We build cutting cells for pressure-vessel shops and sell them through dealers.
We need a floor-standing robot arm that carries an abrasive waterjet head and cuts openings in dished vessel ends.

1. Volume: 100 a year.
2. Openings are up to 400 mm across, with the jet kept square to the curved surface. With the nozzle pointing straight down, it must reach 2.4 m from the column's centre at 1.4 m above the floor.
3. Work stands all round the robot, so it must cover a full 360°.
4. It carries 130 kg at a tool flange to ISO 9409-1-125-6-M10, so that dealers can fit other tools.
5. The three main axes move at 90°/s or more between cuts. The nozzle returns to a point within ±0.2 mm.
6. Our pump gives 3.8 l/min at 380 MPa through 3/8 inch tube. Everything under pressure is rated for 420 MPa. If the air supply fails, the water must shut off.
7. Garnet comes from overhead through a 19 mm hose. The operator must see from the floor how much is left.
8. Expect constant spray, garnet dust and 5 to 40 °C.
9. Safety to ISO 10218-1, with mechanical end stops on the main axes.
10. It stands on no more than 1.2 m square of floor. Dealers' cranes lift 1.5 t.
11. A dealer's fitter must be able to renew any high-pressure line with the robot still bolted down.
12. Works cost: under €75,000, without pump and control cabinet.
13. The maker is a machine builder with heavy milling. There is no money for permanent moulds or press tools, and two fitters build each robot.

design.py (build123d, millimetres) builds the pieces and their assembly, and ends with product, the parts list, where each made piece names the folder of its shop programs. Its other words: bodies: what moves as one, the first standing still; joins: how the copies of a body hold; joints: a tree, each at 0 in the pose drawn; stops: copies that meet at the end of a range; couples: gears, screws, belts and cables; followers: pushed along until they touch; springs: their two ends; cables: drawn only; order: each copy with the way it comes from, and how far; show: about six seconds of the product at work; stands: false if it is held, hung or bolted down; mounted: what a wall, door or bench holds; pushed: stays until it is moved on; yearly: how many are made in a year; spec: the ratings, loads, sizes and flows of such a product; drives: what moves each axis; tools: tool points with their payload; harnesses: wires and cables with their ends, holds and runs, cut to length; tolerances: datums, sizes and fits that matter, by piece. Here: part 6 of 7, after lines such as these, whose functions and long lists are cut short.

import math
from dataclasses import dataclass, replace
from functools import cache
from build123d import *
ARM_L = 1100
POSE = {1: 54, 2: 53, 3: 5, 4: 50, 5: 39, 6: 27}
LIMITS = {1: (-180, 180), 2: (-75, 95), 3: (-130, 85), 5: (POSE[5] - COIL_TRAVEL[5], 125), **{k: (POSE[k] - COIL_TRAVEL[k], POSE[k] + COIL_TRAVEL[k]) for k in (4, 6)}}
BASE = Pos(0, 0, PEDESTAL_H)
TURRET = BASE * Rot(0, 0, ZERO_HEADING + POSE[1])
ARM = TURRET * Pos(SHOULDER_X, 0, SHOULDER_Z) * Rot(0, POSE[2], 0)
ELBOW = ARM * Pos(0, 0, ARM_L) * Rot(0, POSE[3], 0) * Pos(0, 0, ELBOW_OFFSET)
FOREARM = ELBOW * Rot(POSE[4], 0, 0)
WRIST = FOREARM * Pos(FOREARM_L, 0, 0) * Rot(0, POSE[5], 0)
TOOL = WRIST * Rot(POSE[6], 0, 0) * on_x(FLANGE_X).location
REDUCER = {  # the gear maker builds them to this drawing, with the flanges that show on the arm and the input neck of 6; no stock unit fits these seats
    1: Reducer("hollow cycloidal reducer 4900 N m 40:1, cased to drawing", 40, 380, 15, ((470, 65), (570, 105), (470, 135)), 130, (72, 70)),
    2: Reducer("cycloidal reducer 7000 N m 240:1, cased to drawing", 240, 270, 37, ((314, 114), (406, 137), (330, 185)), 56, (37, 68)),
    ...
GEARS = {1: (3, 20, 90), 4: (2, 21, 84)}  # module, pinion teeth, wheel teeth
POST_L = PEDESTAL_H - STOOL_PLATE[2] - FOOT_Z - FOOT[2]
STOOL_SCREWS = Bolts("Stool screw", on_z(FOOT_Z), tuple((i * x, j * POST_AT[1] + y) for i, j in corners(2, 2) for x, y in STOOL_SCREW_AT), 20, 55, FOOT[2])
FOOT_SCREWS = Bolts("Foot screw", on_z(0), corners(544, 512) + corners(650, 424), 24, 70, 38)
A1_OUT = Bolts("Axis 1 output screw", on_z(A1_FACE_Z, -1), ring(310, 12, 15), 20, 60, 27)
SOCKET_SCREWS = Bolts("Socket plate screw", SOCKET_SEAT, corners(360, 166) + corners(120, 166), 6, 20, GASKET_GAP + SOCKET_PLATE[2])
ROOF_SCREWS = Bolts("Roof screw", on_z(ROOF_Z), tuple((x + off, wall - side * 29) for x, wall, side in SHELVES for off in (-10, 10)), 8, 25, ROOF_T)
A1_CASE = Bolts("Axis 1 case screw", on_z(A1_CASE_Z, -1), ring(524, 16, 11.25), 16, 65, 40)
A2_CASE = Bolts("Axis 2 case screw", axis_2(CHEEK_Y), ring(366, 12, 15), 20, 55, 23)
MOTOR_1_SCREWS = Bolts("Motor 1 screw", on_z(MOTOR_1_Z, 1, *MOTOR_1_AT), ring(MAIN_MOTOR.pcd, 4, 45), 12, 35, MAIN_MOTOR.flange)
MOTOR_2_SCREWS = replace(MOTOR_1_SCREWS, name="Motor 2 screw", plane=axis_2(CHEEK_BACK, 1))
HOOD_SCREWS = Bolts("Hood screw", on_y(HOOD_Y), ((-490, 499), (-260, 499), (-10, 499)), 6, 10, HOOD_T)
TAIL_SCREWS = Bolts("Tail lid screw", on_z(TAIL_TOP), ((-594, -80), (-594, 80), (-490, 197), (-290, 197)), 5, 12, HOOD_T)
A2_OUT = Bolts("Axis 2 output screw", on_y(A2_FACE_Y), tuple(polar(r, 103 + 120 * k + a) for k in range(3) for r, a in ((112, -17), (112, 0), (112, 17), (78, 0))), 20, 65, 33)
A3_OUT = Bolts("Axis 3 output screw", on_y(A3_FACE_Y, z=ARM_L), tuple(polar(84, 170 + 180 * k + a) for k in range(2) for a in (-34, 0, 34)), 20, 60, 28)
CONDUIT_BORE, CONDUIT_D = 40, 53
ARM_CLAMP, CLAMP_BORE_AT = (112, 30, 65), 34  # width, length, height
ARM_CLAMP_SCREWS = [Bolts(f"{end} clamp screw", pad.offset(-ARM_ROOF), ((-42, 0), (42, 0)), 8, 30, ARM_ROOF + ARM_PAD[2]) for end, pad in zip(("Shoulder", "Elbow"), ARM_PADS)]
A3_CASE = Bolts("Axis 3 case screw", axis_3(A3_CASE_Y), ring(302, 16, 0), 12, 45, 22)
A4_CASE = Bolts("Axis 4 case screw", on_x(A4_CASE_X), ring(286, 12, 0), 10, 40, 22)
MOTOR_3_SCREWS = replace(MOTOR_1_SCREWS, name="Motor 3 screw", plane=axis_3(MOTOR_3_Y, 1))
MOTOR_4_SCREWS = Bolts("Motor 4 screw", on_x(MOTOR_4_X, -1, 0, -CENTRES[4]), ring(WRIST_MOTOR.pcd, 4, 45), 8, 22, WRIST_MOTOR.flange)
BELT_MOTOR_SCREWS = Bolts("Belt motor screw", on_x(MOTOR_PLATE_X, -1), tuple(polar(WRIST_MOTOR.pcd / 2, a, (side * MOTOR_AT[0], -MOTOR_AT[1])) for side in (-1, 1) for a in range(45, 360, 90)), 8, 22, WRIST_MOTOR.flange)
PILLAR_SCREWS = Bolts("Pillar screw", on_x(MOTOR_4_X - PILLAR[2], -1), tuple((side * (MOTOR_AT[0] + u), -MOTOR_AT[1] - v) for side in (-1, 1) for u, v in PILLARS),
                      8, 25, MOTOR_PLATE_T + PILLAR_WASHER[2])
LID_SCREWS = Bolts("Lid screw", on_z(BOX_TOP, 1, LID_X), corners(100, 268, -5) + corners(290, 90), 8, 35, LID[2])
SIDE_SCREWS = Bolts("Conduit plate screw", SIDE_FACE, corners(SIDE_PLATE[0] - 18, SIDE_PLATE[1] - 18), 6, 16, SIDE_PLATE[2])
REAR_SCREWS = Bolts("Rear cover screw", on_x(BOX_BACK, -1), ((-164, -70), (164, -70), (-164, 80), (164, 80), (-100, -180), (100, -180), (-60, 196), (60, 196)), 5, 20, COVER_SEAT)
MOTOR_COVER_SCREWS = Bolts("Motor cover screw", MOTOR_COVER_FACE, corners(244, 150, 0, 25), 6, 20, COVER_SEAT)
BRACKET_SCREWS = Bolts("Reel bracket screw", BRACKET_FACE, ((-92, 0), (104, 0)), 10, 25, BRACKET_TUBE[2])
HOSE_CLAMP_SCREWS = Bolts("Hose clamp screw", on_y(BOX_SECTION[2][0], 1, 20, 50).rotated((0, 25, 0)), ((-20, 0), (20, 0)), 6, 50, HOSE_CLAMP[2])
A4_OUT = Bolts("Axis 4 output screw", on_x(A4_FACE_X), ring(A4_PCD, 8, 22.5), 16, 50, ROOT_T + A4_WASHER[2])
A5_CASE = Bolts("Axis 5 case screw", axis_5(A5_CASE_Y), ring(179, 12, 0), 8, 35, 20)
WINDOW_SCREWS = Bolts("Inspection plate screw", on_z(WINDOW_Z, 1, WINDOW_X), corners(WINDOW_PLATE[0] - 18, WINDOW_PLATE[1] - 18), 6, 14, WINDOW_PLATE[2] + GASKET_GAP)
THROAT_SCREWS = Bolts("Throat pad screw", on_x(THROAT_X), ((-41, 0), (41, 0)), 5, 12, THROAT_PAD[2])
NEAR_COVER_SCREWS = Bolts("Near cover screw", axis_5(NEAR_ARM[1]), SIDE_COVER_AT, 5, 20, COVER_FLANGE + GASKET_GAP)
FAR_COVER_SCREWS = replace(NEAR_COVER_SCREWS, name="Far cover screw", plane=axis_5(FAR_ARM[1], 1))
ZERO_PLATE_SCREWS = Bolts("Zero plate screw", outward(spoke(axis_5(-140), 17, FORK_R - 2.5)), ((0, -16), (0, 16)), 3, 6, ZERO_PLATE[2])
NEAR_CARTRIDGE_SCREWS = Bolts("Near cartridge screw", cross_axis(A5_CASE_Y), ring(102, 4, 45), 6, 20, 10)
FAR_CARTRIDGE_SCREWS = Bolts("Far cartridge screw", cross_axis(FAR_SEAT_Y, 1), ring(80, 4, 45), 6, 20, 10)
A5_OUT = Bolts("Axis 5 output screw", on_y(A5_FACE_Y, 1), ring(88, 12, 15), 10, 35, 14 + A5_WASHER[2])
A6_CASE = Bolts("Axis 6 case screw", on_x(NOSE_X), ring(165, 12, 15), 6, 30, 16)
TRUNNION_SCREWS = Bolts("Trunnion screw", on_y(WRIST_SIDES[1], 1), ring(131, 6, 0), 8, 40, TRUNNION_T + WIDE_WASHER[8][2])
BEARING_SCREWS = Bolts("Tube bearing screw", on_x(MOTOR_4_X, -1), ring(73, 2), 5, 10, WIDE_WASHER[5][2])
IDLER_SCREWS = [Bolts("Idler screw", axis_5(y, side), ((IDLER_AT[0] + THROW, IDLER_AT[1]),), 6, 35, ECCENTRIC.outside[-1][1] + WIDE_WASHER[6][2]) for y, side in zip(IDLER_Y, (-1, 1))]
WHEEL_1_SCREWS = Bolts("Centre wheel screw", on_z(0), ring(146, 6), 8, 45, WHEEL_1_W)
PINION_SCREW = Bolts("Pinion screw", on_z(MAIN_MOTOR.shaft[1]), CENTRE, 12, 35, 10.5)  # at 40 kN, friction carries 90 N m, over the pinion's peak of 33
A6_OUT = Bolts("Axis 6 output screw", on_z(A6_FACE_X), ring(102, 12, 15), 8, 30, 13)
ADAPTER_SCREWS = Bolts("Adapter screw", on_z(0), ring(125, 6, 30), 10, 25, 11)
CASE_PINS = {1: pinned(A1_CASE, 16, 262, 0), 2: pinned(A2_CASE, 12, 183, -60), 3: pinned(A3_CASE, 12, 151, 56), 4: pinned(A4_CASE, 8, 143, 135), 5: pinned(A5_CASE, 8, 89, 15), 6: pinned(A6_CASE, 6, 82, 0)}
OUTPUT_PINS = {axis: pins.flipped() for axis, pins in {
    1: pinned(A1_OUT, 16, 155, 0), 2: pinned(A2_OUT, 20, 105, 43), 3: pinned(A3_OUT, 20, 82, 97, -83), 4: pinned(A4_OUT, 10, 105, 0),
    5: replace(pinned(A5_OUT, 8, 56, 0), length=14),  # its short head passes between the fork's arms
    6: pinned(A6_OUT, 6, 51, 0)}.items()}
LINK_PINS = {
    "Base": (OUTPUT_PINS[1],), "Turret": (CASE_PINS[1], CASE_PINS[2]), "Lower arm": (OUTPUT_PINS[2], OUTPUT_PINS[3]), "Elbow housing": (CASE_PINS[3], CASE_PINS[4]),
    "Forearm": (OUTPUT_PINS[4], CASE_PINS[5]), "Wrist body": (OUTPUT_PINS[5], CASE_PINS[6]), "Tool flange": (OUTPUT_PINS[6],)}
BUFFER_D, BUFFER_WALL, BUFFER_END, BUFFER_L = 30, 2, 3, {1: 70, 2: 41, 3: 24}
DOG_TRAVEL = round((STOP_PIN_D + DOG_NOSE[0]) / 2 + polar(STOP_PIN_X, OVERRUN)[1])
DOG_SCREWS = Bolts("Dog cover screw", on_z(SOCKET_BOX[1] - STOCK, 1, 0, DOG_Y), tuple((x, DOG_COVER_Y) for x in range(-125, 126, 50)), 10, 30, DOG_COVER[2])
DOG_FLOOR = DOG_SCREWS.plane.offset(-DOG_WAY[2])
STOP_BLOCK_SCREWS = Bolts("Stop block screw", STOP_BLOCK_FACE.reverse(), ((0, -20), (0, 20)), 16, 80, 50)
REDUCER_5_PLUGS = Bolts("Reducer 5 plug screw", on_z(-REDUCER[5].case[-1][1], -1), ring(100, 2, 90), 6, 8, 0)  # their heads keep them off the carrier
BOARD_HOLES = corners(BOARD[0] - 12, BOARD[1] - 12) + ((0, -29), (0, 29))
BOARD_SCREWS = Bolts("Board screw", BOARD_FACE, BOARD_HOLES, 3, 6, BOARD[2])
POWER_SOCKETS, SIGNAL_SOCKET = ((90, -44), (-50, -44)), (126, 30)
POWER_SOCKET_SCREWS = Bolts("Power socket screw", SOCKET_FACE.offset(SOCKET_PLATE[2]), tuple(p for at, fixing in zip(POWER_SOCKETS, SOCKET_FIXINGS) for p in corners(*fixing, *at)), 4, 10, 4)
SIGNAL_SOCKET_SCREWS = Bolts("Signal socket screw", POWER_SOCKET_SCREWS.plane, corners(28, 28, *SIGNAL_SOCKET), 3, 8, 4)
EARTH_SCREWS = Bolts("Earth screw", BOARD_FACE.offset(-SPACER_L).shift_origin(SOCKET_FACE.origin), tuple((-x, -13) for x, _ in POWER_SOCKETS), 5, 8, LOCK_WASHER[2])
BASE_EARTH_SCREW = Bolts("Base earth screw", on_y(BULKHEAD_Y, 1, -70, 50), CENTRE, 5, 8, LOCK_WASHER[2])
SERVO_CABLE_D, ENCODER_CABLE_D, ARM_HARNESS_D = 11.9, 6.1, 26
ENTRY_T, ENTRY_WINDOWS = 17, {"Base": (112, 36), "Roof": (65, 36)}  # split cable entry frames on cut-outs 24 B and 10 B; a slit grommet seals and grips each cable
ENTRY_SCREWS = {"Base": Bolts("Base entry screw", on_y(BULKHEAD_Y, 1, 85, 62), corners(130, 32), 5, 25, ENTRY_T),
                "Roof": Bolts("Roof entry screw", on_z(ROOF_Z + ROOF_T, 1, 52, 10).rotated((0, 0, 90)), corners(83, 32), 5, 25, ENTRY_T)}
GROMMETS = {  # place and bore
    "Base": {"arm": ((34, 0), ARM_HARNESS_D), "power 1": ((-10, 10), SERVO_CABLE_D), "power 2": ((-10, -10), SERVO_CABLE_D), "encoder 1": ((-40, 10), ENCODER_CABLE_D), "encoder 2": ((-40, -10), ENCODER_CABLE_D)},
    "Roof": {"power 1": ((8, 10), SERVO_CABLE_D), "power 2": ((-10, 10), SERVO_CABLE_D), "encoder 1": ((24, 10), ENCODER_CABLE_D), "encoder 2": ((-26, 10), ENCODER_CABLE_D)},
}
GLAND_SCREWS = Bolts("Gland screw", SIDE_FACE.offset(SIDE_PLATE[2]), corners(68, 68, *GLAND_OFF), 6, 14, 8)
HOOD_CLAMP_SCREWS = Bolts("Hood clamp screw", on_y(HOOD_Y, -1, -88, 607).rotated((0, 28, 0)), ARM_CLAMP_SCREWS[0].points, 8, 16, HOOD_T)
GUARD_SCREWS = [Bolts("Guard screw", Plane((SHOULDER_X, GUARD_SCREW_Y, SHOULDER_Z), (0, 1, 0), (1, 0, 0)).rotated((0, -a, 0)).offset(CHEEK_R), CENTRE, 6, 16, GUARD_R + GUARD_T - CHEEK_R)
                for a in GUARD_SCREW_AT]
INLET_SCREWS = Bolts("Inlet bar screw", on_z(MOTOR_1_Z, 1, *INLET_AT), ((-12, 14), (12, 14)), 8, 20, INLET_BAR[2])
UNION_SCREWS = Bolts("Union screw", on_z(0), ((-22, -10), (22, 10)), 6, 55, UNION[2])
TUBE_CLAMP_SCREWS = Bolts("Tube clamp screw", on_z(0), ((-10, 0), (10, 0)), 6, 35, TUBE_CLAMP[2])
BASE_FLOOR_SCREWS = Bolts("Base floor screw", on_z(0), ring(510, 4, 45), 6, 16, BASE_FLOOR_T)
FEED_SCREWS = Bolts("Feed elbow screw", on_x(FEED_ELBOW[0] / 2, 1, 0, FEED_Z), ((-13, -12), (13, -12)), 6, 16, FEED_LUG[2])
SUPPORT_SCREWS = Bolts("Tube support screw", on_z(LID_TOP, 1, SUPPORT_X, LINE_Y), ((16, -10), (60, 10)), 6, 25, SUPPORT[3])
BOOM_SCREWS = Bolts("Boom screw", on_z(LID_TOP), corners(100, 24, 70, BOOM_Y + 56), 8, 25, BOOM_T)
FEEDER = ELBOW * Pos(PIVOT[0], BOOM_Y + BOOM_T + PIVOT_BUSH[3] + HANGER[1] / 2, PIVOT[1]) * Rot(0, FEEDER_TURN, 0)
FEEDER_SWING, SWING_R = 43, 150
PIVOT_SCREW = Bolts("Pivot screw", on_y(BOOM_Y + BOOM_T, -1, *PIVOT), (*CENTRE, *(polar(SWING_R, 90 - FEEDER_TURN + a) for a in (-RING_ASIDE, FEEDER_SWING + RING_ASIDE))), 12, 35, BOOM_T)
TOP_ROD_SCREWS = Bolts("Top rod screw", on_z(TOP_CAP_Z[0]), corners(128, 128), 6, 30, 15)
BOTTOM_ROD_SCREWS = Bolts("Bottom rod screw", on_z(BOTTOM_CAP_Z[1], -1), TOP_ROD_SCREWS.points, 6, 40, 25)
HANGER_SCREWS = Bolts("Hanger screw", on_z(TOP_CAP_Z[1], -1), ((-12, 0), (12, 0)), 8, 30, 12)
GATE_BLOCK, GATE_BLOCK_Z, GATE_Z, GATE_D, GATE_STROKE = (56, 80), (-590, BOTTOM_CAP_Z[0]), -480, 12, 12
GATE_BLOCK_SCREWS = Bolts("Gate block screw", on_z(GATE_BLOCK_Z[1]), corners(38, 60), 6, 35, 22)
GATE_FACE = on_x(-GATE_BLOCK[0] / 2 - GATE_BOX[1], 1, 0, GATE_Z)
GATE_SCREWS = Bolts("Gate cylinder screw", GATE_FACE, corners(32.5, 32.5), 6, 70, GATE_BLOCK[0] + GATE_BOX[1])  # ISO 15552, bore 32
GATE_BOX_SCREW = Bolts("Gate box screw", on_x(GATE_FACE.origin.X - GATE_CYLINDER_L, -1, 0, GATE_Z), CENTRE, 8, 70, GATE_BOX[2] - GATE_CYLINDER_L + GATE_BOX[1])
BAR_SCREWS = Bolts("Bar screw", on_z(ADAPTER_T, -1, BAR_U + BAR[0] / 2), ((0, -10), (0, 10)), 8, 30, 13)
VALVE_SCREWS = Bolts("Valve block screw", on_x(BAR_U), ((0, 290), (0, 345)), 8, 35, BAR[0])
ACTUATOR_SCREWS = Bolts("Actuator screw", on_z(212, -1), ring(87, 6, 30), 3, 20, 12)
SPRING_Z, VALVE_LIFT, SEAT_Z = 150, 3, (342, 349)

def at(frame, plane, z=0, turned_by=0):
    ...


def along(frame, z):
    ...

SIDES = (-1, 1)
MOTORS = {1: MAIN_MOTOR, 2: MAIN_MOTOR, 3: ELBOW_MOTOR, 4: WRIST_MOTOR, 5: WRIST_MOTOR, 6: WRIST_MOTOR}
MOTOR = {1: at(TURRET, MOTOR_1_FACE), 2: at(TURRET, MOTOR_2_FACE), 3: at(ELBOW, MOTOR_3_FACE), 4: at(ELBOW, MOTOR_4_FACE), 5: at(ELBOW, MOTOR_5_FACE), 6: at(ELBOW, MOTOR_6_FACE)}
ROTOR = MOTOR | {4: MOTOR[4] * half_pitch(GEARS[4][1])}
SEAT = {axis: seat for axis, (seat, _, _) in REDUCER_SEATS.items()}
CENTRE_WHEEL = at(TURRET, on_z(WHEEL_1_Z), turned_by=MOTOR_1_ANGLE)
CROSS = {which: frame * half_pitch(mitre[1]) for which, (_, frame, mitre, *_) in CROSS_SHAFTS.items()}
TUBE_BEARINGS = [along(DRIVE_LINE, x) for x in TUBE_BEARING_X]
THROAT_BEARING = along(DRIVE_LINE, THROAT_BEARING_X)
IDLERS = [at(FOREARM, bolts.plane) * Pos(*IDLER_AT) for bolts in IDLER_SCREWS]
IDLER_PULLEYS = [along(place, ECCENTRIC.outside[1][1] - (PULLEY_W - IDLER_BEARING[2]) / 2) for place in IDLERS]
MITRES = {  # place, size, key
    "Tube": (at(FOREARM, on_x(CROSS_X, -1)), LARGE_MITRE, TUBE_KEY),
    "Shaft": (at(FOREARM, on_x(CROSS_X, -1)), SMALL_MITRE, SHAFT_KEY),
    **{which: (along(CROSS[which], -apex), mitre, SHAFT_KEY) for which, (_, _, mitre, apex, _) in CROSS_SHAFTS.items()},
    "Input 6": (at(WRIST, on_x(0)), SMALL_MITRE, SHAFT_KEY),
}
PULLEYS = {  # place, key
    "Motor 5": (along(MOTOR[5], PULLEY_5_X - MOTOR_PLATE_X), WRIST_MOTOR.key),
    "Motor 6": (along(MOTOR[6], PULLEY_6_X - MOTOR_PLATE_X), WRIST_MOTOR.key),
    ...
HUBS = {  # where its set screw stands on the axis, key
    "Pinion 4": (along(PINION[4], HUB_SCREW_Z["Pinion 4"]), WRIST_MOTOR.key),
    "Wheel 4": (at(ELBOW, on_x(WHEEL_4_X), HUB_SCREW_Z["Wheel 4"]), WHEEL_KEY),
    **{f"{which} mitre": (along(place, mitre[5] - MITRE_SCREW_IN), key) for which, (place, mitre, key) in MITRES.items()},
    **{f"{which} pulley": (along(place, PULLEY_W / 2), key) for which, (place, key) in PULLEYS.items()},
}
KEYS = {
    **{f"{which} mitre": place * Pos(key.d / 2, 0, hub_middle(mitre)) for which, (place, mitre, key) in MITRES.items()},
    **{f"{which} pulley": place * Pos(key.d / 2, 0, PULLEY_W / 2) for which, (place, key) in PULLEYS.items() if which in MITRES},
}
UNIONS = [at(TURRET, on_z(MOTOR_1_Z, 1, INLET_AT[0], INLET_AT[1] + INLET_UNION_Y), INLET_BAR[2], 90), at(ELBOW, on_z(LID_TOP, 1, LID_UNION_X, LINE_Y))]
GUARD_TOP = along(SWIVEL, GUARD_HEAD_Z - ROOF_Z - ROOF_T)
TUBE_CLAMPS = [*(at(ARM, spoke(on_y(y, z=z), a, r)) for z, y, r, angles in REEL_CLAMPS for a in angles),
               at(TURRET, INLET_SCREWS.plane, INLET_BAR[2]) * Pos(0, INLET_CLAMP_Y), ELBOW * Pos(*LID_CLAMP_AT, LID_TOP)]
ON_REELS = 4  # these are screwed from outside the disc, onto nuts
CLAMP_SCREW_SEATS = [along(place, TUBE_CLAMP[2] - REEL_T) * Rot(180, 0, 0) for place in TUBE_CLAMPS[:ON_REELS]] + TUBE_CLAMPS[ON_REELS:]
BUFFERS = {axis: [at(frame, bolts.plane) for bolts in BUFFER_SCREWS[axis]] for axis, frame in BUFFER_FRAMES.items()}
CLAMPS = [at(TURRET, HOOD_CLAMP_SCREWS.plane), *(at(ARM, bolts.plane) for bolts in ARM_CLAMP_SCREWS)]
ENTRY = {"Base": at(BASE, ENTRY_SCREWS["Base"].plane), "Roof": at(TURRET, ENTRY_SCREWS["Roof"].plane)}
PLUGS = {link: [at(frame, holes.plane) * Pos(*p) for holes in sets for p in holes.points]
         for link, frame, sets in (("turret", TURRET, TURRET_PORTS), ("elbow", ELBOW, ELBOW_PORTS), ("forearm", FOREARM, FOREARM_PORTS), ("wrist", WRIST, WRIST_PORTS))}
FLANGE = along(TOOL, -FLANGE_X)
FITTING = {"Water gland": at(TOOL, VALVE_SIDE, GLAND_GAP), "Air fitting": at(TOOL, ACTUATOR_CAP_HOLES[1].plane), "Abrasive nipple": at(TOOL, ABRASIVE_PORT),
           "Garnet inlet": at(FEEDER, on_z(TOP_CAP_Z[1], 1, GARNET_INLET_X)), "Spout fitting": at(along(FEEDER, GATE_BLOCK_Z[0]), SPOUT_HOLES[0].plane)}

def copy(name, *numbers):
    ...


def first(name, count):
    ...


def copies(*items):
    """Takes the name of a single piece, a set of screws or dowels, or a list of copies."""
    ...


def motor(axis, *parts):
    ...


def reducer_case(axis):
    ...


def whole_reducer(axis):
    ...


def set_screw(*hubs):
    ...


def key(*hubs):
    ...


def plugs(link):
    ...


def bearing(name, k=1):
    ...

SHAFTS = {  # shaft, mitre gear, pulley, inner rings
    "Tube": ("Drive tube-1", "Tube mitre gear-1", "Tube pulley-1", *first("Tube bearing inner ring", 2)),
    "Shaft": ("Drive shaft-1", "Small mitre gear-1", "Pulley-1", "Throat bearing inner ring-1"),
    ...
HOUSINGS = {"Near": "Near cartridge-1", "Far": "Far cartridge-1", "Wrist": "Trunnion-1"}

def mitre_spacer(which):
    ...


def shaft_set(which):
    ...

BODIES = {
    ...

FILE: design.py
    "forearm": copies(
        "Forearm", plugs("forearm"), "Reducer 4 carrier", A4_OUT, first("Axis 4 output washer", len(A4_OUT.points)), "Zero plate", ZERO_PLATE_SCREWS,
        "Inspection plate", WINDOW_SCREWS, "Throat pad", THROAT_SCREWS, "Near cover", NEAR_COVER_SCREWS, "Far cover", FAR_COVER_SCREWS,
        copy("Tube bearing outer ring", 2), "Throat bearing outer ring", "Near cartridge", NEAR_CARTRIDGE_SCREWS, "Far cartridge", FAR_CARTRIDGE_SCREWS, first("Cross bearing outer ring", 4),
        first("Eccentric", 2), first("Idler washer", 2), first("Idler screw", 2), first("Idler inner ring", 2), first("Cover gasket", 2), "Inspection gasket",
        "Drive tube seal", "Bore circlip", "Throat carrier", first("Cross shaft seal", 2), REDUCER_5_PLUGS, OUTPUT_PINS[4], CASE_PINS[5],
        first("Fork belt", 2), reducer_case(5), A5_CASE, "Support bearing outer ring"),
    "wrist": copies("Wrist body", "Reducer 5 carrier", A5_OUT, "Trunnion", first("Trunnion washer", 6), TRUNNION_SCREWS, copy("Cross bearing outer ring", 5, 6), "Support bearing inner ring", reducer_case(6), A6_CASE,
                    first("Axis 5 output washer", len(A5_OUT.points)), copy("Cross shaft seal", 3), plugs("wrist"), OUTPUT_PINS[5], CASE_PINS[6]),
    "tool": copies(
        "Tool flange", "Reducer 6 carrier", A6_OUT, OUTPUT_PINS[6], "Tool dowel", "Adapter", ADAPTER_SCREWS, "Head bar", BAR_SCREWS, "Valve block", VALVE_SCREWS, "Actuator body", "Actuator cap", ACTUATOR_SCREWS,
        "Valve spring", "Needle seal", "Valve seat", "Nozzle tube", "Orifice", "Mixing body", "Mixing liner", "Focusing tube", "Ferrule", "Nozzle nut", "Splash guard", "Water gland", "Air fitting", "Abrasive nipple"),
    "piston": copies("Piston", first("Stem O-ring", 2), "Piston O-ring", "Needle"),
    "gate rod": copies("Gate rod", "Gate plunger"),
    "rotor 1": copies(motor(1, "rotor"), "Pinion 1", "Pinion cap", PINION_SCREW),
    "input 1": copies("Reducer 1 input", "Wheel 1", WHEEL_1_SCREWS),
    "rotor 2": copies(motor(2, "rotor"), "Reducer 2 input"),
    "rotor 3": copies(motor(3, "rotor"), "Reducer 3 input"),
    "rotor 4": copies(motor(4, "rotor"), "Pinion 4", set_screw("Pinion 4")),
    "input 4": copies("Reducer 4 input", "Wheel 4", set_screw("Wheel 4")),
    "rotor 5": copies(motor(5, "rotor"), copy("Motor pulley", 1), set_screw("Motor 5 pulley")),
    "drive tube": copies(shaft_set("Tube"), "Tube mitre spacer", first("Needle bearing", 2)),
    "near shaft": shaft_set("Near"),

    "input 5": copies("Reducer 5 input", copy("Pulley", 5), set_screw("Input 5 pulley")),
    "rotor 6": copies(motor(6, "rotor"), copy("Motor pulley", 2), set_screw("Motor 6 pulley")),
    "drive shaft": copies(shaft_set("Shaft"), first("Circlip", 2), "Shaft mitre shim"),
    "far shaft": shaft_set("Far"),
    "wrist shaft": shaft_set("Wrist"),
    "input 6": copies("Reducer 6 input", copy("Small mitre gear", 4), key("Input 6 mitre"), set_screw("Input 6 mitre"), mitre_spacer("Input 6")),
    "near idler": copy("Idler pulley", 1),
    "far idler": copy("Idler pulley", 2),
}
PLINTH_WALLS = first("Plinth front", 2) + first("Plinth side", 2)
WELDS = [
    *((wall, other) for wall in PLINTH_WALLS for other in ("Floor plate-1", "Plinth lid-1")),
    *((front, side) for front in PLINTH_WALLS[:2] for side in PLINTH_WALLS[2:]),
    *(pair for k, front, side in ((1, 1, 2), (2, 2, 2), (3, 2, 1), (4, 1, 1)) for pair in (
        (f"Plinth pad-{k}", f"Plinth front-{front}"), (f"Plinth pad-{k}", f"Plinth side-{side}"), (f"Stool post-{k}", f"Stool foot-{k}"), (f"Stool post-{k}", "Stool plate-1"),
        (f"Long rail-{front}", f"Stool post-{k}"), (f"Short rail-{side}", f"Stool post-{k}"))),
    *((spacer, "Motor guard-1") for spacer in first("Guard spacer", 3)),
    *(pair for row in (
        ("Hood side", "Hood roof", "Hood back"), ("Motor guard", "Shoulder reel ring", "Shoulder reel hub", "Shoulder reel disc"), ("Gate box", "Gate box end"),
        ("Feed lug", "Base floor", "Pipe guard"),
        ("Elbow reel ring", "Reel arm", "Reel bracket", "Elbow reel ring", "Elbow reel hub", "Elbow reel disc")) for pair in zip(copies(*row), copies(*row[1:]))),
]
PRESSED = [
    *((pin, "Stool plate-1") for pin in copies("Foot dowel", "Foot diamond pin")), ("Tool dowel-1", "Tool flange-1"), ("Pivot bush-1", "Hanger-1"),
    *((pin, f"{link}-1") for link, pins in LINK_PINS.items() for pin in copies(*pins)),
    ("Drive tube seal-1", "Reducer 4 carrier-1"), *zip(first("Cross shaft seal", 3), HOUSINGS.values()),
    ("Cable tube-1", "Base-1"), ("Cable tube seal-1", "Turret-1"), ("Stop pin-1", "Turret-1"),
    *((inner, shaft) for shaft, _, _, *rings in SHAFTS.values() for inner in rings),
    *((inner.replace("inner", "outer"), housing) for which, housing in HOUSINGS.items() for inner in SHAFTS[which][3:]),
    ("Tube bearing outer ring-2", "Forearm-1"), ("Throat bearing outer ring-1", "Throat carrier-1"),
    *((cup, "Drive tube-1") for cup in first("Needle bearing", 2)), *zip(first("Idler inner ring", 2), first("Eccentric", 2)),
    ("Support bearing outer ring-1", "Forearm-1"), ("Support bearing inner ring-1", "Trunnion-1"), ("Ferrule-1", "Focusing tube-1"), ("Splash guard-1", "Focusing tube-1"),
]
SNAPPED = [(bush, "Cable tube-1") for bush in first("Cable bush", 2)]
GLUED = [("Funnel-1", "Bottom cap-1")]  # with silicone, which a blade parts when the funnel is renewed
TOLERANCES = {  # two pins and a pilot meet at axis 3: the jig that reams the pin holes is centred in the finished pilot
    "Lower arm": {"general": "ISO 2768-mK", "datums": [list(OUTPUT_PINS[3].plane.from_local_coords(p)) for p in ((66, 0, 0), (REDUCER[3].carrier / 2, 0, 3))],
                  "features": [{"at": list(OUTPUT_PINS[3].plane.from_local_coords((*p, -10))), "size": "H7", "position": 0.05} for p in OUTPUT_PINS[3].points]}}


def point(frame, p=(0, 0, 0)):
    return list((frame * Pos(*p)).position)


def way(frame, v):
    return list((frame * Pos(*v)).position - frame.position)


X, Y, Z = Vector(1, 0, 0), Vector(0, 1, 0), Vector(0, 0, 1)
LINKS = (("base", BASE), ("turret", TURRET), ("lower arm", ARM), ("elbow", ELBOW), ("forearm", FOREARM), ("wrist", WRIST), ("tool", TOOL))
AXES = {1: (TURRET, Z), 2: (ARM, Y), 3: (along(ARM, ARM_L), Y), 4: (SEAT[4], Z), 5: (WRIST, Y), 6: (TOOL, Z)}
SPINDLES = {  # what carries it, a place on its axis, the way of that axis
    "rotor 1": ("turret", MOTOR[1], -Z), "input 1": ("turret", CENTRE_WHEEL, Z), "rotor 2": ("turret", MOTOR[2], -Z), "rotor 3": ("elbow", MOTOR[3], -Z),
    "rotor 4": ("elbow", MOTOR[4], Z), "input 4": ("elbow", HUBS["Wheel 4"][0], Z), "rotor 5": ("elbow", MOTOR[5], Z), "rotor 6": ("elbow", MOTOR[6], Z),
    "drive tube": ("forearm", TUBE_BEARINGS[1], Z), "drive shaft": ("forearm", THROAT_BEARING, Z), "near shaft": ("forearm", CROSS["Near"], -Z), "far shaft": ("forearm", CROSS["Far"], Z),
    "input 5": ("forearm", PULLEYS["Input 5"][0], Z), "wrist shaft": ("wrist", CROSS["Wrist"], Z), "input 6": ("wrist", MITRES["Input 6"][0], Z),
    "near idler": ("forearm", IDLER_PULLEYS[0], -Z), "far idler": ("forearm", IDLER_PULLEYS[1], Z),
}
JOINTS = [
    *({"name": f"axis {k}", "type": "hinge", "on": LINKS[k - 1][0], "moves": LINKS[k][0], "at": point(frame), "axis": way(frame, axis), "range": [end - POSE[k] for end in LIMITS[k]]}
      for k, (frame, axis) in AXES.items()),
    *({"name": name, "type": "hinge", "on": on, "moves": name, "at": point(frame), "axis": way(frame, axis)} for name, (on, frame, axis) in SPINDLES.items()),
    {"name": "water valve", "type": "slide", "on": "tool", "moves": "piston", "at": point(TOOL, (0, 0, 240)), "axis": way(TOOL, -Z), "range": [0, VALVE_LIFT]},
    {"name": "feeder", "type": "hinge", "on": "elbow", "moves": "feeder", "at": point(FEEDER), "axis": way(FEEDER, -Y), "range": [0, FEEDER_SWING]},
    {"name": "garnet gate", "type": "slide", "on": "feeder", "moves": "gate rod", "at": point(FEEDER, GATE_FACE.origin), "axis": way(FEEDER, -X), "range": [0, GATE_STROKE]},
    {"name": "stop dog", "type": "slide", "on": "base", "moves": "stop dog", "at": point(BASE, DOG_FLOOR.origin), "axis": list(X), "range": [-DOG_TRAVEL, DOG_TRAVEL]},
]


def geared_down(follower, axis, sense=1):
    return {"follows": follower, "drive": f"axis {axis}", "ratio": sense * REDUCER[axis].ratio, "between": copies(f"Reducer {axis} input", f"Reducer {axis} carrier"), "unit": True}


COUPLES = [
    geared_down("input 1", 1, -1), geared_down("rotor 2", 2), geared_down("rotor 3", 3, -1), geared_down("input 4", 4), geared_down("input 5", 5), geared_down("input 6", 6),
    *({"follows": f"rotor {axis}", "drive": f"input {axis}", "ratio": -wheel / pinion, "between": copies(f"Pinion {axis}", f"Wheel {axis}")} for axis, (_, pinion, wheel) in GEARS.items()),
    {"follows": "near shaft", "drive": "input 5", "between": ["Pulley-2", "Pulley-5"], "belt": "Fork belt-1"},
    {"follows": "drive tube", "drive": "near shaft", "ratio": -1, "between": ["Tube mitre gear-1", "Large mitre gear-1"]},
    {"follows": "rotor 5", "drive": "drive tube", "between": ["Motor pulley-1", "Tube pulley-1"], "belt": "Motor belt-1"},
    {"follows": "wrist shaft", "drive": "input 6", "ratio": -1, "between": ["Small mitre gear-3", "Small mitre gear-4"]},
    {"follows": "far shaft", "drive": "wrist shaft", "between": ["Pulley-3", "Pulley-4"], "belt": "Fork belt-2"},
    {"follows": "drive shaft", "drive": "far shaft", "ratio": 1, "between": ["Small mitre gear-1", "Small mitre gear-2"]},
    {"follows": "rotor 6", "drive": "drive shaft", "between": ["Motor pulley-2", "Pulley-1"], "belt": "Motor belt-2"},
    {"follows": "near idler", "drive": "near shaft", "between": ["Idler pulley-1", "Pulley-2"], "belt": "Fork belt-1"},
    {"follows": "far idler", "drive": "far shaft", "between": ["Idler pulley-2", "Pulley-3"], "belt": "Fork belt-2"},
]
RATINGS = {1: (4900, 6000, 100), 2: (7000, 17500, 90), 3: (4500, 11000, 110), 4: (1100, 2700, 130), 5: (1000, 2500, 130), 6: (650, 1600, 195)}  # N m rated and peak, degrees a second
# Rated torque is held up to the motors' rated speed (1500 rpm on axes 1 to 3, 3000 on the wrist); the top speeds are for short moves at part load.
# Drive 1 could peak at 12000 N m; the controller holds it to half, for the lower arm's life in fatigue.
DRIVES = [
    *({"joint": f"axis {k}", "by": motor(k, "stator", "rotor"), "rated": rated, "peak": peak, "speed": speed, "brake": True, **({"with": f"axis {k - 1}"} if k > 4 else {})}
      for k, (rated, peak, speed) in RATINGS.items()),  # motor 6 turns with axis 4 as well as with axis 5
    {"joint": "garnet gate", "by": copies("Gate cylinder", "Gate rod"), "rated": 350, "peak": 410, "speed": 200},
]


# ---------------------------------------------------------------- order of assembly

def start(*items):
    return {"put": copies(*items)}


def put(frame, side, travel, *items):
    return {"put": copies(*items), "from": way(frame, side), "travel": travel}


def lead_in(frame, moves, *items):
    return {"put": copies(*items), "path": [way(frame, move) for move in moves]}


def screw(frame, bolts, *numbers, travel=0):
    return put(frame, bolts.plane.z_dir, travel or bolts.length + 2, copy(bolts.name, *numbers) if numbers else bolts)


def fit(frame, bolts, travel, *items):
    """A piece comes the way its screws do, and is screwed on."""
    return [put(frame, bolts.plane.z_dir, travel, *items), screw(frame, bolts)]


def group(name, *steps):
    return {"group": name, "steps": list(steps)}


def dowelled(frame, link):
    """The bare link takes its pins under the press."""
    return [start(link), *(put(frame, pins.plane.z_dir, pins.length, pins) for pins in LINK_PINS[link])]


def plugged(link):
    return [put(place, Z, 320, [plug]) for place, plug in zip(PLUGS[link], plugs(link))]


def hub(which, side, travel, wheel):
    """Its key, if the shaft comes without one, then the wheel and its set screw."""
    place = HUBS[which][0]
    keys = [lead_in(place, (8 * X, side * travel * Z), key(which))] if which in KEYS else []
    return [*keys, put(place, side * Z, travel, [wheel]), lead_in(place, (22 * X, side * travel * Z) if "pulley" in which else (160 * X,), set_screw(which))]


def cartridge(which):
    shaft, mitre, _, *rings = SHAFTS[which]
    frame, pairs = CROSS[which], [[inner, inner.replace("inner", "outer")] for inner in rings]
    return group(f"{which.lower()} cartridge", start([HOUSINGS[which]]), put(frame, -Z, 30, copy("Cross shaft seal", list(HOUSINGS).index(which) + 1)),
                 put(frame, -Z, 20, pairs[0]), put(frame, Z, 140, [shaft]), put(frame, Z, 70, pairs[1]),
                 put(frame, -Z, 40, mitre_spacer(which)), *hub(f"{which} mitre", -1, 40, mitre))


def idler(k):
    place = IDLERS[k - 1]
    return [group(f"idler {k}", start(copy("Eccentric", k)), put(place, Z, 30, copy("Idler inner ring", k), copy("Idler pulley", k))),
            put(place, Z, 30, [f"@idler {k}"]), put(place, Z, 20, copy("Idler washer", k)), screw(FOREARM, IDLER_SCREWS[k - 1], k)]


def buffers(axis, name):
    return [step for k, place in enumerate(BUFFERS[axis], 1) for step in (put(place, Z, 5, copy(name, k)), put(place, Z, BUFFER_L[axis] + 12, copy("Buffer screw", 2 * axis - 2 + k)))]


def clamp_tube(k):
    pair = (2 * k - 1, 2 * k)
    nuts = [lead_in(TUBE_CLAMPS[k - 1], (8 * Z, 90 * X), copy("Tube clamp nut", *pair))] * (k <= ON_REELS)
    return [put(TUBE_CLAMPS[k - 1], X if nuts else Z, 90, copy("Tube clamp", k)), screw(CLAMP_SCREW_SEATS[k - 1], TUBE_CLAMP_SCREWS, *pair), *nuts]


def belt_motor(axis, k):
    return [
        group(f"motor {axis}", start(motor(axis)), put(ELBOW, X, 80, copy("Motor plate", k)), screw(ELBOW, BELT_MOTOR_SCREWS, *range(4 * k - 3, 4 * k + 1)), *hub(f"Motor {axis} pulley", 1, 60, f"Motor pulley-{k}")),
        put(ELBOW, -X, 320, [f"@motor {axis}"]),
        {"put": copy("Motor belt", k), "in_place": "wound"},  # endless: the motor is tipped into it, then drawn tight in its slots
        put(ELBOW, -X, 320, copy("Pillar washer", *range(3 * k - 2, 3 * k + 1))), screw(ELBOW, PILLAR_SCREWS, *range(3 * k - 2, 3 * k + 1), travel=320)]


# Every screw and set screw goes in with threadlocker. Grease plugs, air threads, the flanges of motors and reducers, and the covers that have no gasket take liquid sealant
# The actuator's cap is closed and opened in a press, against its spring.
ORDER = [
    start("Floor plate"), put(BASE, Z, 50, PLINTH_WALLS[:2]), put(BASE, Z, 800, PLINTH_WALLS[2:]), put(BASE, Z, 50, "Plinth lid"), put(BASE, Z, 50, first("Plinth pad", 4)),
    group("stool", start("Stool plate"), put(BASE, -Z, 50, copy("Stool post", 1, 4)), put(BASE, -Z, 300, "Long rail"), put(BASE, Y, 100, first("Short rail", 2)),
          put(BASE, Y, 100, copy("Stool post", 2)), put(BASE, -X, 600, copy("Long rail", 2)), put(BASE, -Z, POST_L, copy("Stool post", 3)), put(BASE, -Z, 50, first("Stool foot", 4))),
    *fit(BASE, STOOL_SCREWS, 100, ["@stool"]), put(BASE, Z, 30, "Foot dowel", "Foot diamond pin"),
    group("pipe guard", start("Pipe guard"), put(BASE, -Z, 20, "Base floor"), put(BASE, -Z, 20, "Feed lug")),
    *fit(BASE, BASE_FLOOR_SCREWS, 100, ["@pipe guard"]), put(BASE, Z, 620, "Guard sleeve"), put(BASE, Z, 40, "Guard head"), put(GUARD_TOP, X, 20, "Guard head screw"),

    group("reducer 1", start(whole_reducer(1)), *fit(BASE, WHEEL_1_SCREWS, 40, "Wheel 1")),
    group("stop dog", start("Stop dog"), *buffers(1, "Dog buffer")),
    group("foot", *dowelled(BASE, "Base"), put(BASE, Z, 130, "Cable tube"), put(BASE, -Z, 170, "Cable bush"), *fit(BASE, BASE_EARTH_SCREW, 200, copy("Earth lock washer", 3)),
          *fit(BASE, ENTRY_SCREWS["Base"], 200, "Base cable entry"), put(BASE, Z, 80, ["@stop dog"]), *fit(BASE, DOG_SCREWS, 60, "Dog cover")),
    group("column", *dowelled(TURRET, "Turret"), *plugged("turret"), put(TURRET, -Z, 40, "Stop pin"),
          *fit(TURRET, A1_CASE, 150, ["@reducer 1"]), *fit(BASE, A1_OUT, 300, ["@foot"]),
          put(TURRET, Z, 300, "Cable tube seal"), put(BASE, Z, 300, copy("Cable bush", 2))),
    put(BASE, Z, 660, ["@column"]), *(lead_in(BASE, (90 * Z, (x, y, 0)), copy(FOOT_SCREWS.name, k)) for k, (x, y) in enumerate(FOOT_SCREWS.points, 1)),
    group("sockets", start("Socket plate"), *fit(BASE, POWER_SOCKET_SCREWS, 30, "Shoulder power socket", "Arm power socket"), *fit(BASE, SIGNAL_SOCKET_SCREWS, 30, "Signal socket"),
          *fit(BASE, EARTH_SCREWS, 10, first("Earth lock washer", 2)), put(BASE, -Y, 20, first("Board spacer", len(BOARD_HOLES))), *fit(BASE, BOARD_SCREWS, 30, "Encoder board")),
    group("motor 1", start(motor(1)), put(ROTOR[1], Z, 80, "Pinion 1"), *fit(ROTOR[1], PINION_SCREW, 20, "Pinion cap")),
    *fit(TURRET, MOTOR_1_SCREWS, 380, ["@motor 1"]),
    lead_in(TURRET, (40 * Z, -450 * Y), "Well roof"), screw(TURRET, ROOF_SCREWS), *fit(TURRET, ENTRY_SCREWS["Roof"], 40, "Roof cable entry"),
    group("swivel", start("Swivel body", "Swivel spindle"), put(BASE, -Z, 30, "Standpipe")), put(BASE, Z, 720, ["@swivel"]), screw(TURRET, UNION_SCREWS, 5, 6),
    put(BASE, -Z, 80, "Feed elbow"), screw(BASE, FEED_SCREWS), put(BASE, Y, 20, "Socket gasket"),
    *fit(TURRET, A2_CASE, 150, whole_reducer(2)), *fit(TURRET, MOTOR_2_SCREWS, 150, motor(2)),
    group("lower arm", *dowelled(ARM, "Lower arm"), put(ARM, Y, 20, "Stop block"), screw(ARM, STOP_BLOCK_SCREWS), *buffers(2, "Buffer"), *buffers(3, "Elbow buffer")),
    *fit(ARM, A2_OUT, 140, ["@lower arm"]),
    lead_in(CLAMPS[2], (-0.5 * Z, 130 * Y, 150 * Z), copy("Conduit clamp", 3)), screw(ARM, ARM_CLAMP_SCREWS[1]),
    lead_in(CLAMPS[1], (-3 * Z, -130 * Y, 150 * Z), copy("Conduit clamp", 2)), screw(ARM, ARM_CLAMP_SCREWS[0]),

    group("elbow", *dowelled(ELBOW, "Elbow housing"), *plugged("elbow"), *fit(ELBOW, A3_CASE, 120, whole_reducer(3)),
          put(ELBOW, -X, 320, bearing("Tube", 1)), put(ELBOW, -X, 320, first("Tube bearing washer", 2)), screw(ELBOW, BEARING_SCREWS, travel=320)),
    put(ELBOW, Y, 110, ["@elbow"]), screw(ARM, A3_OUT), *fit(ELBOW, MOTOR_3_SCREWS, 300, motor(3)),
    group("reducer 4", start(whole_reducer(4)), *hub("Wheel 4", -1, 50, "Wheel 4-1"), put(FOREARM, X, 20, "Drive tube seal")),
    *fit(ELBOW, A4_CASE, 130, ["@reducer 4"]),
    group("motor 4", start(motor(4)), *hub("Pinion 4", 1, 50, "Pinion 4-1")), *fit(ELBOW, MOTOR_4_SCREWS, 380, ["@motor 4"]),
    group("drive tube", start("Drive tube"), *(put(FOREARM, side * X, 50, copy("Needle bearing", k)) for k, side in enumerate(SIDES, 1))), put(FOREARM, X, 220, ["@drive tube"]),
    group("forearm", *dowelled(FOREARM, "Forearm"), *plugged("forearm")), put(FOREARM, X, 620, ["@forearm"]),
    *(lead_in(FOREARM, (160 * X, (0, y, z)), copy(name, k)) for name in ("Axis 4 output washer", A4_OUT.name) for k, (y, z) in enumerate(A4_OUT.points, 1)),
    put(FOREARM, X, 480, bearing("Tube", 2)), lead_in(FOREARM, (50 * X, 160 * Z), "Bore circlip"), put(FOREARM, X, 480, "Tube mitre spacer"),
    lead_in(FOREARM, (6 * Y, 45 * X, 130 * Z), key("Tube mitre")),
    group("tube mitre", start("Tube mitre gear"), put(HUBS["Tube mitre"][0], X, 20, set_screw("Tube mitre"))), lead_in(FOREARM, (38 * X, 170 * Z), ["@tube mitre"]),
    group("drive shaft", start("Drive shaft"), put(FOREARM, X, 110, copy("Circlip", 2)), put(FOREARM, X, 110, "Shaft mitre shim"), *hub("Shaft mitre", -1, 110, "Small mitre gear-1"),
          put(FOREARM, X, 20, "Throat carrier"), put(FOREARM, X, 20, bearing("Throat")), put(FOREARM, X, 10, "Circlip")),
    put(FOREARM, X, 1260, ["@drive shaft"]), *fit(FOREARM, THROAT_SCREWS, 30, "Throat pad"),
    *hub("Tube pulley", -1, 300, "Tube pulley-1"), *hub("Shaft pulley", -1, 300, "Pulley-1"), put(ELBOW, -X, 300, first("Pillar", 6)), *belt_motor(5, 1), *belt_motor(6, 2),
    cartridge("Near"), *fit(FOREARM, NEAR_CARTRIDGE_SCREWS, 180, ["@near cartridge"]), cartridge("Far"), *fit(FOREARM, FAR_CARTRIDGE_SCREWS, 150, ["@far cartridge"]),
    put(FOREARM, Z, 30, "Inspection gasket"), *fit(FOREARM, WINDOW_SCREWS, 30, "Inspection plate"),

    group("wrist body", *dowelled(WRIST, "Wrist body"), *plugged("wrist")), put(FOREARM, X, 280, ["@wrist body"]),
    group("reducer 5", start(whole_reducer(5)), screw(SEAT[5], REDUCER_5_PLUGS)), *fit(FOREARM, A5_CASE, 130, ["@reducer 5"]),
    put(WRIST, Y, 250, first("Axis 5 output washer", len(A5_OUT.points))), put(WRIST, Y, 250, A5_OUT),
    cartridge("Wrist"), put(WRIST, Y, 150, ["@wrist cartridge"]), put(FOREARM, Y, 70, bearing("Support")), *fit(WRIST, TRUNNION_SCREWS, 50, first("Trunnion washer", 6)),
    group("reducer 6", start(whole_reducer(6)), put(WRIST, -X, 40, mitre_spacer("Input 6")), *hub("Input 6 mitre", -1, 40, "Small mitre gear-4")),
    *fit(WRIST, A6_CASE, 190, ["@reducer 6"]),
    group("tool flange", *dowelled(FLANGE, "Tool flange"), put(TOOL, Z, 20, "Tool dowel")), *fit(FLANGE, A6_OUT, 30, ["@tool flange"]),
    *(step for which in CROSS for step in hub(f"{which} pulley", 1, 40, SHAFTS[which][2])), *hub("Input 5 pulley", -1, 40, "Pulley-5"),
    {"put": first("Fork belt", 2), "in_place": "wound"},  # endless: each is slid on together with its two pulleys
    *idler(1), *idler(2), *(put(FOREARM, side * Y, 40, copy("Cover gasket", k)) for k, side in enumerate(SIDES, 1)),
    *fit(FOREARM, NEAR_COVER_SCREWS, 50, "Near cover"), *fit(FOREARM, FAR_COVER_SCREWS, 50, "Far cover"), *fit(FOREARM, ZERO_PLATE_SCREWS, 20, "Zero plate"),

    *fit(ELBOW, SIDE_SCREWS, 20, "Conduit plate"), *fit(ELBOW, GLAND_SCREWS, 20, "Conduit gland"), *fit(TURRET, TAIL_SCREWS, 30, "Tail lid"),
    group("hood", start("Hood side"), put(TURRET, Y, 30, "Hood roof"), put(TURRET, Y, 30, "Hood back"), put(TURRET, Y, 120, "Conduit clamp"), screw(TURRET, HOOD_CLAMP_SCREWS)),
    *fit(TURRET, HOOD_SCREWS, 130, ["@hood"]), *fit(BASE, SOCKET_SCREWS, 60, ["@sockets"]),
    *fit(ELBOW, MOTOR_COVER_SCREWS, 170, "Motor cover"), *fit(ELBOW, REAR_SCREWS, 80, "Rear cover"), *fit(ELBOW, LID_SCREWS, 30, "Elbow lid"),

    group("shoulder reel", start("Motor guard"), put(TURRET, -Y, 40, first("Guard spacer", 3)), *(put(TURRET, Y, 30, f"Shoulder reel {part}") for part in ("ring", "hub", "disc"))),
    put(TURRET, Y, 430, ["@shoulder reel"]), *(screw(TURRET, bolts, k + 1) for k, bolts in enumerate(GUARD_SCREWS)),
    *fit(TURRET, INLET_SCREWS, 30, "Inlet bar"), *fit(UNIONS[0], UNION_SCREWS, 30, "Union"), *clamp_tube(5), *clamp_tube(1), *clamp_tube(2),
    group("elbow reel", start("Elbow reel ring"), put(ELBOW, Y, 30, "Elbow reel hub"), put(ELBOW, Y, 30, "Elbow reel disc"), put(ELBOW, -Y, 30, "Reel bracket"), put(ELBOW, -Y, 600, "Reel arm")),
    *fit(ELBOW, BRACKET_SCREWS, 60, ["@elbow reel"]), *clamp_tube(3), *clamp_tube(4),
    *fit(ELBOW, SUPPORT_SCREWS, 30, "Tube support"), put(ELBOW, Z, 60, copy("Union", 2)), screw(ELBOW, UNION_SCREWS, 3, 4), *fit(ELBOW, BOOM_SCREWS, 60, "Boom"),
    *clamp_tube(6), *fit(ELBOW, HOSE_CLAMP_SCREWS, 30, "Hose clamp"),
    group("gate", start("Gate cylinder", "Gate rod"), put(FEEDER, X, 20, "Gate plunger")),
    group("gate box", start("Gate box"), put(FEEDER, -X, 20, "Gate box end")),
    group("hopper lid", start("Top cap"), put(FEEDER, Z, 20, "Hanger"), screw(FEEDER, HANGER_SCREWS), put(FEEDER, -Y, 30, "Pivot bush"), put(FEEDER, Z, 80, "Garnet inlet")),
    group("feeder", start("Gate block"), *fit(FEEDER, GATE_BLOCK_SCREWS, 20, "Bottom cap"), put(FEEDER, Z, 20, first("Tie rod", 4)), screw(FEEDER, BOTTOM_ROD_SCREWS),
          put(FEEDER, Z, 290, "Funnel"), put(FEEDER, Z, 290, "Hopper gasket"), put(FEEDER, Z, 290, "Hopper"), put(FEEDER, Z, 20, copy("Hopper gasket", 2)),
          *fit(FEEDER, TOP_ROD_SCREWS, 30, ["@hopper lid"]), put(FEEDER, -Z, 210, "Pinch tube"), put(FEEDER, -Z, 30, "Metering disc"), put(FEEDER, -Z, 20, "Spout"),
          put(FEEDER, -Z, 20, "Spout fitting"), put(FEEDER, -X, 20, "Gate box back"), put(FEEDER, -X, 20, "Grommet"),
          put(FEEDER, -X, 60, ["@gate"]), screw(FEEDER, GATE_SCREWS), put(FEEDER, -X, 20, "Gate box pillar"), *fit(FEEDER, GATE_BOX_SCREW, 220, ["@gate box"])),
    put(FEEDER, Y, 100, ["@feeder"]), put(FEEDER, Y, 40, first("Feeder buffer", 2)), put(FEEDER, Y, 40, first("Pivot pin", 3)), screw(ELBOW, PIVOT_SCREW),

    group("piston", start("Piston"), put(TOOL, -Z, 20, "Stem O-ring"), put(TOOL, Z, 20, copy("Stem O-ring", 2)), put(TOOL, Z, 30, "Piston O-ring"), put(TOOL, Z, 20, "Needle")),
    group("head", start("Valve block"), put(TOOL, Z, 30, "Valve seat"), put(TOOL, Z, 30, "Nozzle tube"), put(TOOL, -Z, 30, "Needle seal"), put(TOOL, -Z, 30, "Actuator body"),
          put(TOOL, -Z, 140, ["@piston"]), put(TOOL, -Z, 110, "Valve spring"), *fit(TOOL, ACTUATOR_SCREWS, 100, "Actuator cap"), put(TOOL, Z, 20, "Orifice"), put(TOOL, Z, 30, "Mixing body"),
          put(TOOL, Z, 100, "Mixing liner"), put(TOOL, Z, 60, "Focusing tube"), put(TOOL, Z, 60, "Ferrule"), put(TOOL, Z, 80, "Nozzle nut"), put(TOOL, Z, 40, "Splash guard"),
          *(put(FITTING[which], Z, 20, which) for which in ("Water gland", "Air fitting", "Abrasive nipple"))),

    group("head bracket", start("Head bar"), *fit(TOOL, BAR_SCREWS, 20, "Adapter")), *fit(TOOL, ADAPTER_SCREWS, 30, ["@head bracket"]),
    put(TOOL, -X, 120, ["@head"]), screw(TOOL, VALVE_SCREWS), put(ARM, Y, 50, "Tube coupling"),
]


# ---------------------------------------------------------------- harnesses
# The controller stands in a cabinet of its own, with the six drives, the brake outputs and the stop circuit that cuts both.
# Shoulder power socket: drives 1 and 2, 3 x 400 V, 18 A each on 4 mm2, and their brakes, 24 V 1.2 A on 0.5 mm2, in two jacketed and screened servo cables.
# Arm power socket: drive 3, 14 A on 4 mm2, drives 4 to 6, 7 A each on 1.5 mm2, and their four brakes, in a closed sleeve and a conduit.
# Signal socket: 5 V 0.75 A and six RS-485 pairs, to the encoder board, which fuses the 5 V and adds the 3.6 V that keeps the turn counts.
# Each encoder's screen ends on pin 7 at both ends; the board earths the screens through its spacers, and passes them on at the socket's pin 15.
# Each servo cable's screen ends in its plug's shell, and with its earth core in the socket.
# Earth: each socket to the socket plate, the shoulder's to the base, each motor to its link. The lower arm carries only wires in a conduit.
# All cables lie in a loop on the base's floor, which takes up the turn of axis 1. Their tails let the socket plate come out 90, for a new cell.

MOTOR_LEADS = {1: (4, 18), 2: (4, 18), 3: (4, 14), 4: (1.5, 7), 5: (1.5, 7), 6: (1.5, 7)}  # mm2, A
MOTOR_PINS = {"U": 1, "V": 2, "PE": 3, "BRAKE+": 4, "BRAKE-": 5, "W": 6}  # M23 power insert, 5 + PE: its third contact mates first and is bonded to the shell
SHOULDER_AXES, ARM_AXES = (1, 2), (3, 4, 5, 6)
TAILS = {3: (270, 80, 89), 4: (262, 75, 84), 5: (258, 90, 90), 6: (235, 90, 92)}  # free lengths at the board, the power plug and the encoder plug
BRAKE_AMPS, ENCODER_AMPS = 1.2, 0.125
EARTH_WIRE = "4 mm2 flex green-yellow"
SOCKET_BACK = at(BASE, POWER_SOCKET_SCREWS.plane, -16)
STRIPPED = 24  # jackets and sleeve end so far past their grommets
SHOULDER_WAYS = {  # free length and points in the base, from entry to entry; then those on the turret, from the roof to the plug
    "power 1": (1350, ((110, 80, 22), (160, -60, 11), (130, -155, 11), (45, -190, 11), (-35, -155, 13), (-50, -85, 45), (-8, -28, 150), (22, -19, 430)),
                710, ((46, 88, 755), (52, 158, 670), (40, 176, 540), (-40, 183, 480), (-120, 183, 550))),
    "power 2": (1320, ((105, 80, 55), (145, -50, 45), (115, -145, 42), (30, -180, 42), (-50, -145, 45), (-62, -75, 70), (-22, -19, 160), (10, -27, 430)),
                455, ((52, 45, 772), (85, 130, 790), (165, 180, 805))),
    "encoder 1": (1120, ((85, 70, 20), (130, -30, 9), (90, -110, 9), (25, -90, 35), (14, -28, 135), (28, -8, 430)),
                  750, ((56, 88, 730), (70, 145, 670), (55, 172, 525), (-55, 183, 455), (-158, 183, 545))),
    "encoder 2": (1060, ((75, 90, 45), (110, -10, 30), (85, -85, 35), (35, -75, 65), (18, -23, 140), (29, 4, 430)),
                  505, ((40, 30, 785), (80, 135, 808), (165, 185, 840))),
}
ARM_LOOP = ((175, 100, 35), (232, -40, 18), (150, -180, 18), (0, -235, 18), (-165, -165, 18), (-235, 0, 18), (-185, 145, 18), (-75, 188, 20), (-5, 115, 35), (-10, 26, 135), (-26, -4, 400))


def route(frame, *points):
    return [point(frame, p) for p in points]


def hold(frame, p, direction, **by):
    return {**by, "at": point(frame, p), "along": way(frame, direction)}


def clamp_hold(k, **when):
    return hold(CLAMPS[k - 1], (0, 0, -CLAMP_BORE_AT), Y, by=f"Conduit clamp-{k}", **when)


def grommet(entry, cable):
    return hold(ENTRY[entry], (*GROMMETS[entry][cable][0], ENTRY_T / 2), Z, by=f"{entry} cable entry-1")


def socket_ends(k, name, rows, amps, mm2):
    """The crimp contacts of a power socket, six to a motor, and its earth screw."""
    x, y = POWER_SOCKETS[k]
    pins = {str(6 * row + n + 1): point(SOCKET_BACK, (x + 8 * (n - 2.5), y + 7.5 * (row - (rows - 1) / 2), 0)) for row in range(rows) for n in range(6)}
    pins |= {"PE": point(SOCKET_BACK, (x + 28, y, 0)), "PE2": point(SOCKET_BACK, (x - 28, y, 0))}
    return {"socket": {"on": f"{name}-1", "by": "ferrule", "at": point(SOCKET_BACK, (x, y, 0)), "out": way(SOCKET_BACK, -Z), "pins": pins, "amps": amps, "mm2": mm2, "keyed": "frame size"},
            "earth": {"on": f"Earth screw-{k + 1}", "by": "ring M5", "at": point(at(BASE, EARTH_SCREWS.plane, EARTH_SCREWS.grip), EARTH_SCREWS.points[k]), "out": [-x / abs(x), 0, 0], "row": list(-Y)}}


def motor_plug(axis, which):
    plug, side = {"power": ("M23 6", -1), "encoder": ("M17 7", 1)}[which]
    return {f"{which} {axis}": {"on": motor(axis, "brake")[0], "by": plug, "at": point(MOTOR[axis], MOTORS[axis].socket(side)), "out": way(MOTOR[axis], MOTORS[axis].plugs * Z), "keyed": f"sleeve marked {axis}"}}


def encoder_ends(axis):
    return {f"board {axis}": {"board": "Encoder board-1", "ref": f"J{axis}", "keyed": f"sleeve marked {axis}"}} | motor_plug(axis, "encoder")


def motor_leads(axis):
    """Pin at the motor, net, mm2, colour and amps of each."""
    mm2, amps = MOTOR_LEADS[axis]
    leads = (("U", mm2, "brown", amps), ("V", mm2, "black", amps), ("W", mm2, "grey", amps), ("PE", mm2, "green-yellow", 0), ("BRAKE+", 0.5, "red", BRAKE_AMPS), ("BRAKE-", 0.5, "blue", BRAKE_AMPS))
    return [(MOTOR_PINS[net], net if net == "PE" else f"M{axis}_{net}", *rest) for net, *rest in leads]


def socket_wires(axes, to):
    return [["PE", "socket.PE", "earth.1", EARTH_WIRE, 0],
            *([net, f"socket.{6 * row + k}", f"{to} {axis}.{pin}", f"{mm2} mm2 flex 600 V {colour}", amps]
              for row, axis in enumerate(axes) for k, (pin, net, mm2, colour, amps) in enumerate(motor_leads(axis), 1))]


def servo_cable(axis):
    return {"kind": "4x4+2x0.5 screened robot cable 600 V", "d": SERVO_CABLE_D, "from": f"strip {axis}", "to": f"power {axis}",
            "cores": [[net, str(k), str(k), f"{colour} {mm2} mm2", amps] for k, net, mm2, colour, amps in motor_leads(axis)]}


def encoder_cable(axis):
    cores = (("+5V", "red", ENCODER_AMPS), ("GND", "black", ENCODER_AMPS), (f"SD{axis}_P", "blue", 0.01), (f"SD{axis}_N", "violet", 0.01), ("VBAT", "brown", 0.001), ("GND", "white", 0.001), ("SCREEN", "grey", 0))
    return {"kind": "7x0.25 screened twisted-pair robot cable", "d": ENCODER_CABLE_D, "from": f"board {axis}", "to": f"encoder {axis}",
            "cores": [[net, str(k), str(k), colour, amps] for k, (net, colour, amps) in enumerate(cores, 1)]}


def both_grommets(*cables):
    return {f"{entry.lower()} {cable}": grommet(entry, cable) for cable in cables for entry in ENTRY}


def up_axis_1(cable):
    loop, in_base, lead, on_turret = SHOULDER_WAYS[cable]
    return [f"base {cable}", loop, *route(BASE, *in_base), f"roof {cable}", lead, *route(TURRET, *on_turret), cable]


def merged(*tables):
    return {name: entry for table in tables for name, entry in table.items()}


def tied(*via):
    return {"via": list(via), "cover": "ties"}


def sleeved(*via):
    return {"via": list(via), "cover": "sleeve"}


def braided(*via):
    return {"via": list(via), "cover": "braid"}


def in_conduit(*via):
    return {"via": list(via), "cover": f"conduit {CONDUIT_BORE}"}


SIGNALS = [("+5V_IN", "red", 6 * ENCODER_AMPS), ("GND", "black", 6 * ENCODER_AMPS), *((f"SD{axis}_{pole}", colour, 0.01) for axis in MOTORS for pole, colour in (("P", "blue"), ("N", "violet"))),
           ("SCREEN", "grey", 0)]
HARNESSES = [
    {"name": "Shoulder", "after": "Conduit gland-1",
     "ends": merged(socket_ends(0, "Shoulder power socket", len(SHOULDER_AXES), 40, 6), *(motor_plug(axis, "power") for axis in SHOULDER_AXES),
                    {f"strip {axis}": hold(ENTRY["Base"], (*GROMMETS["Base"][f"power {axis}"][0], ENTRY_T / 2 + STRIPPED), Z, by="strip") for axis in SHOULDER_AXES},
                    {"base": {"on": "Base earth screw-1", "by": "ring M5", "at": point(at(BASE, BASE_EARTH_SCREW.plane, BASE_EARTH_SCREW.grip)), "out": list(-X), "row": list(Y)}}),
     "holds": both_grommets("power 1", "power 2"),
     "runs": [["socket", 80, "earth"], ["socket", 280, *route(BASE, (-140, 310, 45)), "base"],
              *(tied("socket", 310, *route(BASE, (-65, 320, z), (20, 305, z)), f"strip {axis}") for axis, z in zip(SHOULDER_AXES, (35, 70))),
              *([f"strip {axis}", STRIPPED, *up_axis_1(f"power {axis}")] for axis in SHOULDER_AXES)],
     "wires": [*socket_wires(SHOULDER_AXES, "strip"), ["PE", "socket.PE2", "base.1", EARTH_WIRE, 0]],
     "cables": [servo_cable(axis) for axis in SHOULDER_AXES]},
    *({"name": f"Encoder {axis}", "after": "Conduit gland-1", "ends": encoder_ends(axis), "holds": both_grommets(f"encoder {axis}"),
       "runs": [[f"board {axis}", 290, *up_axis_1(f"encoder {axis}")]], "cables": [encoder_cable(axis)]} for axis in SHOULDER_AXES),
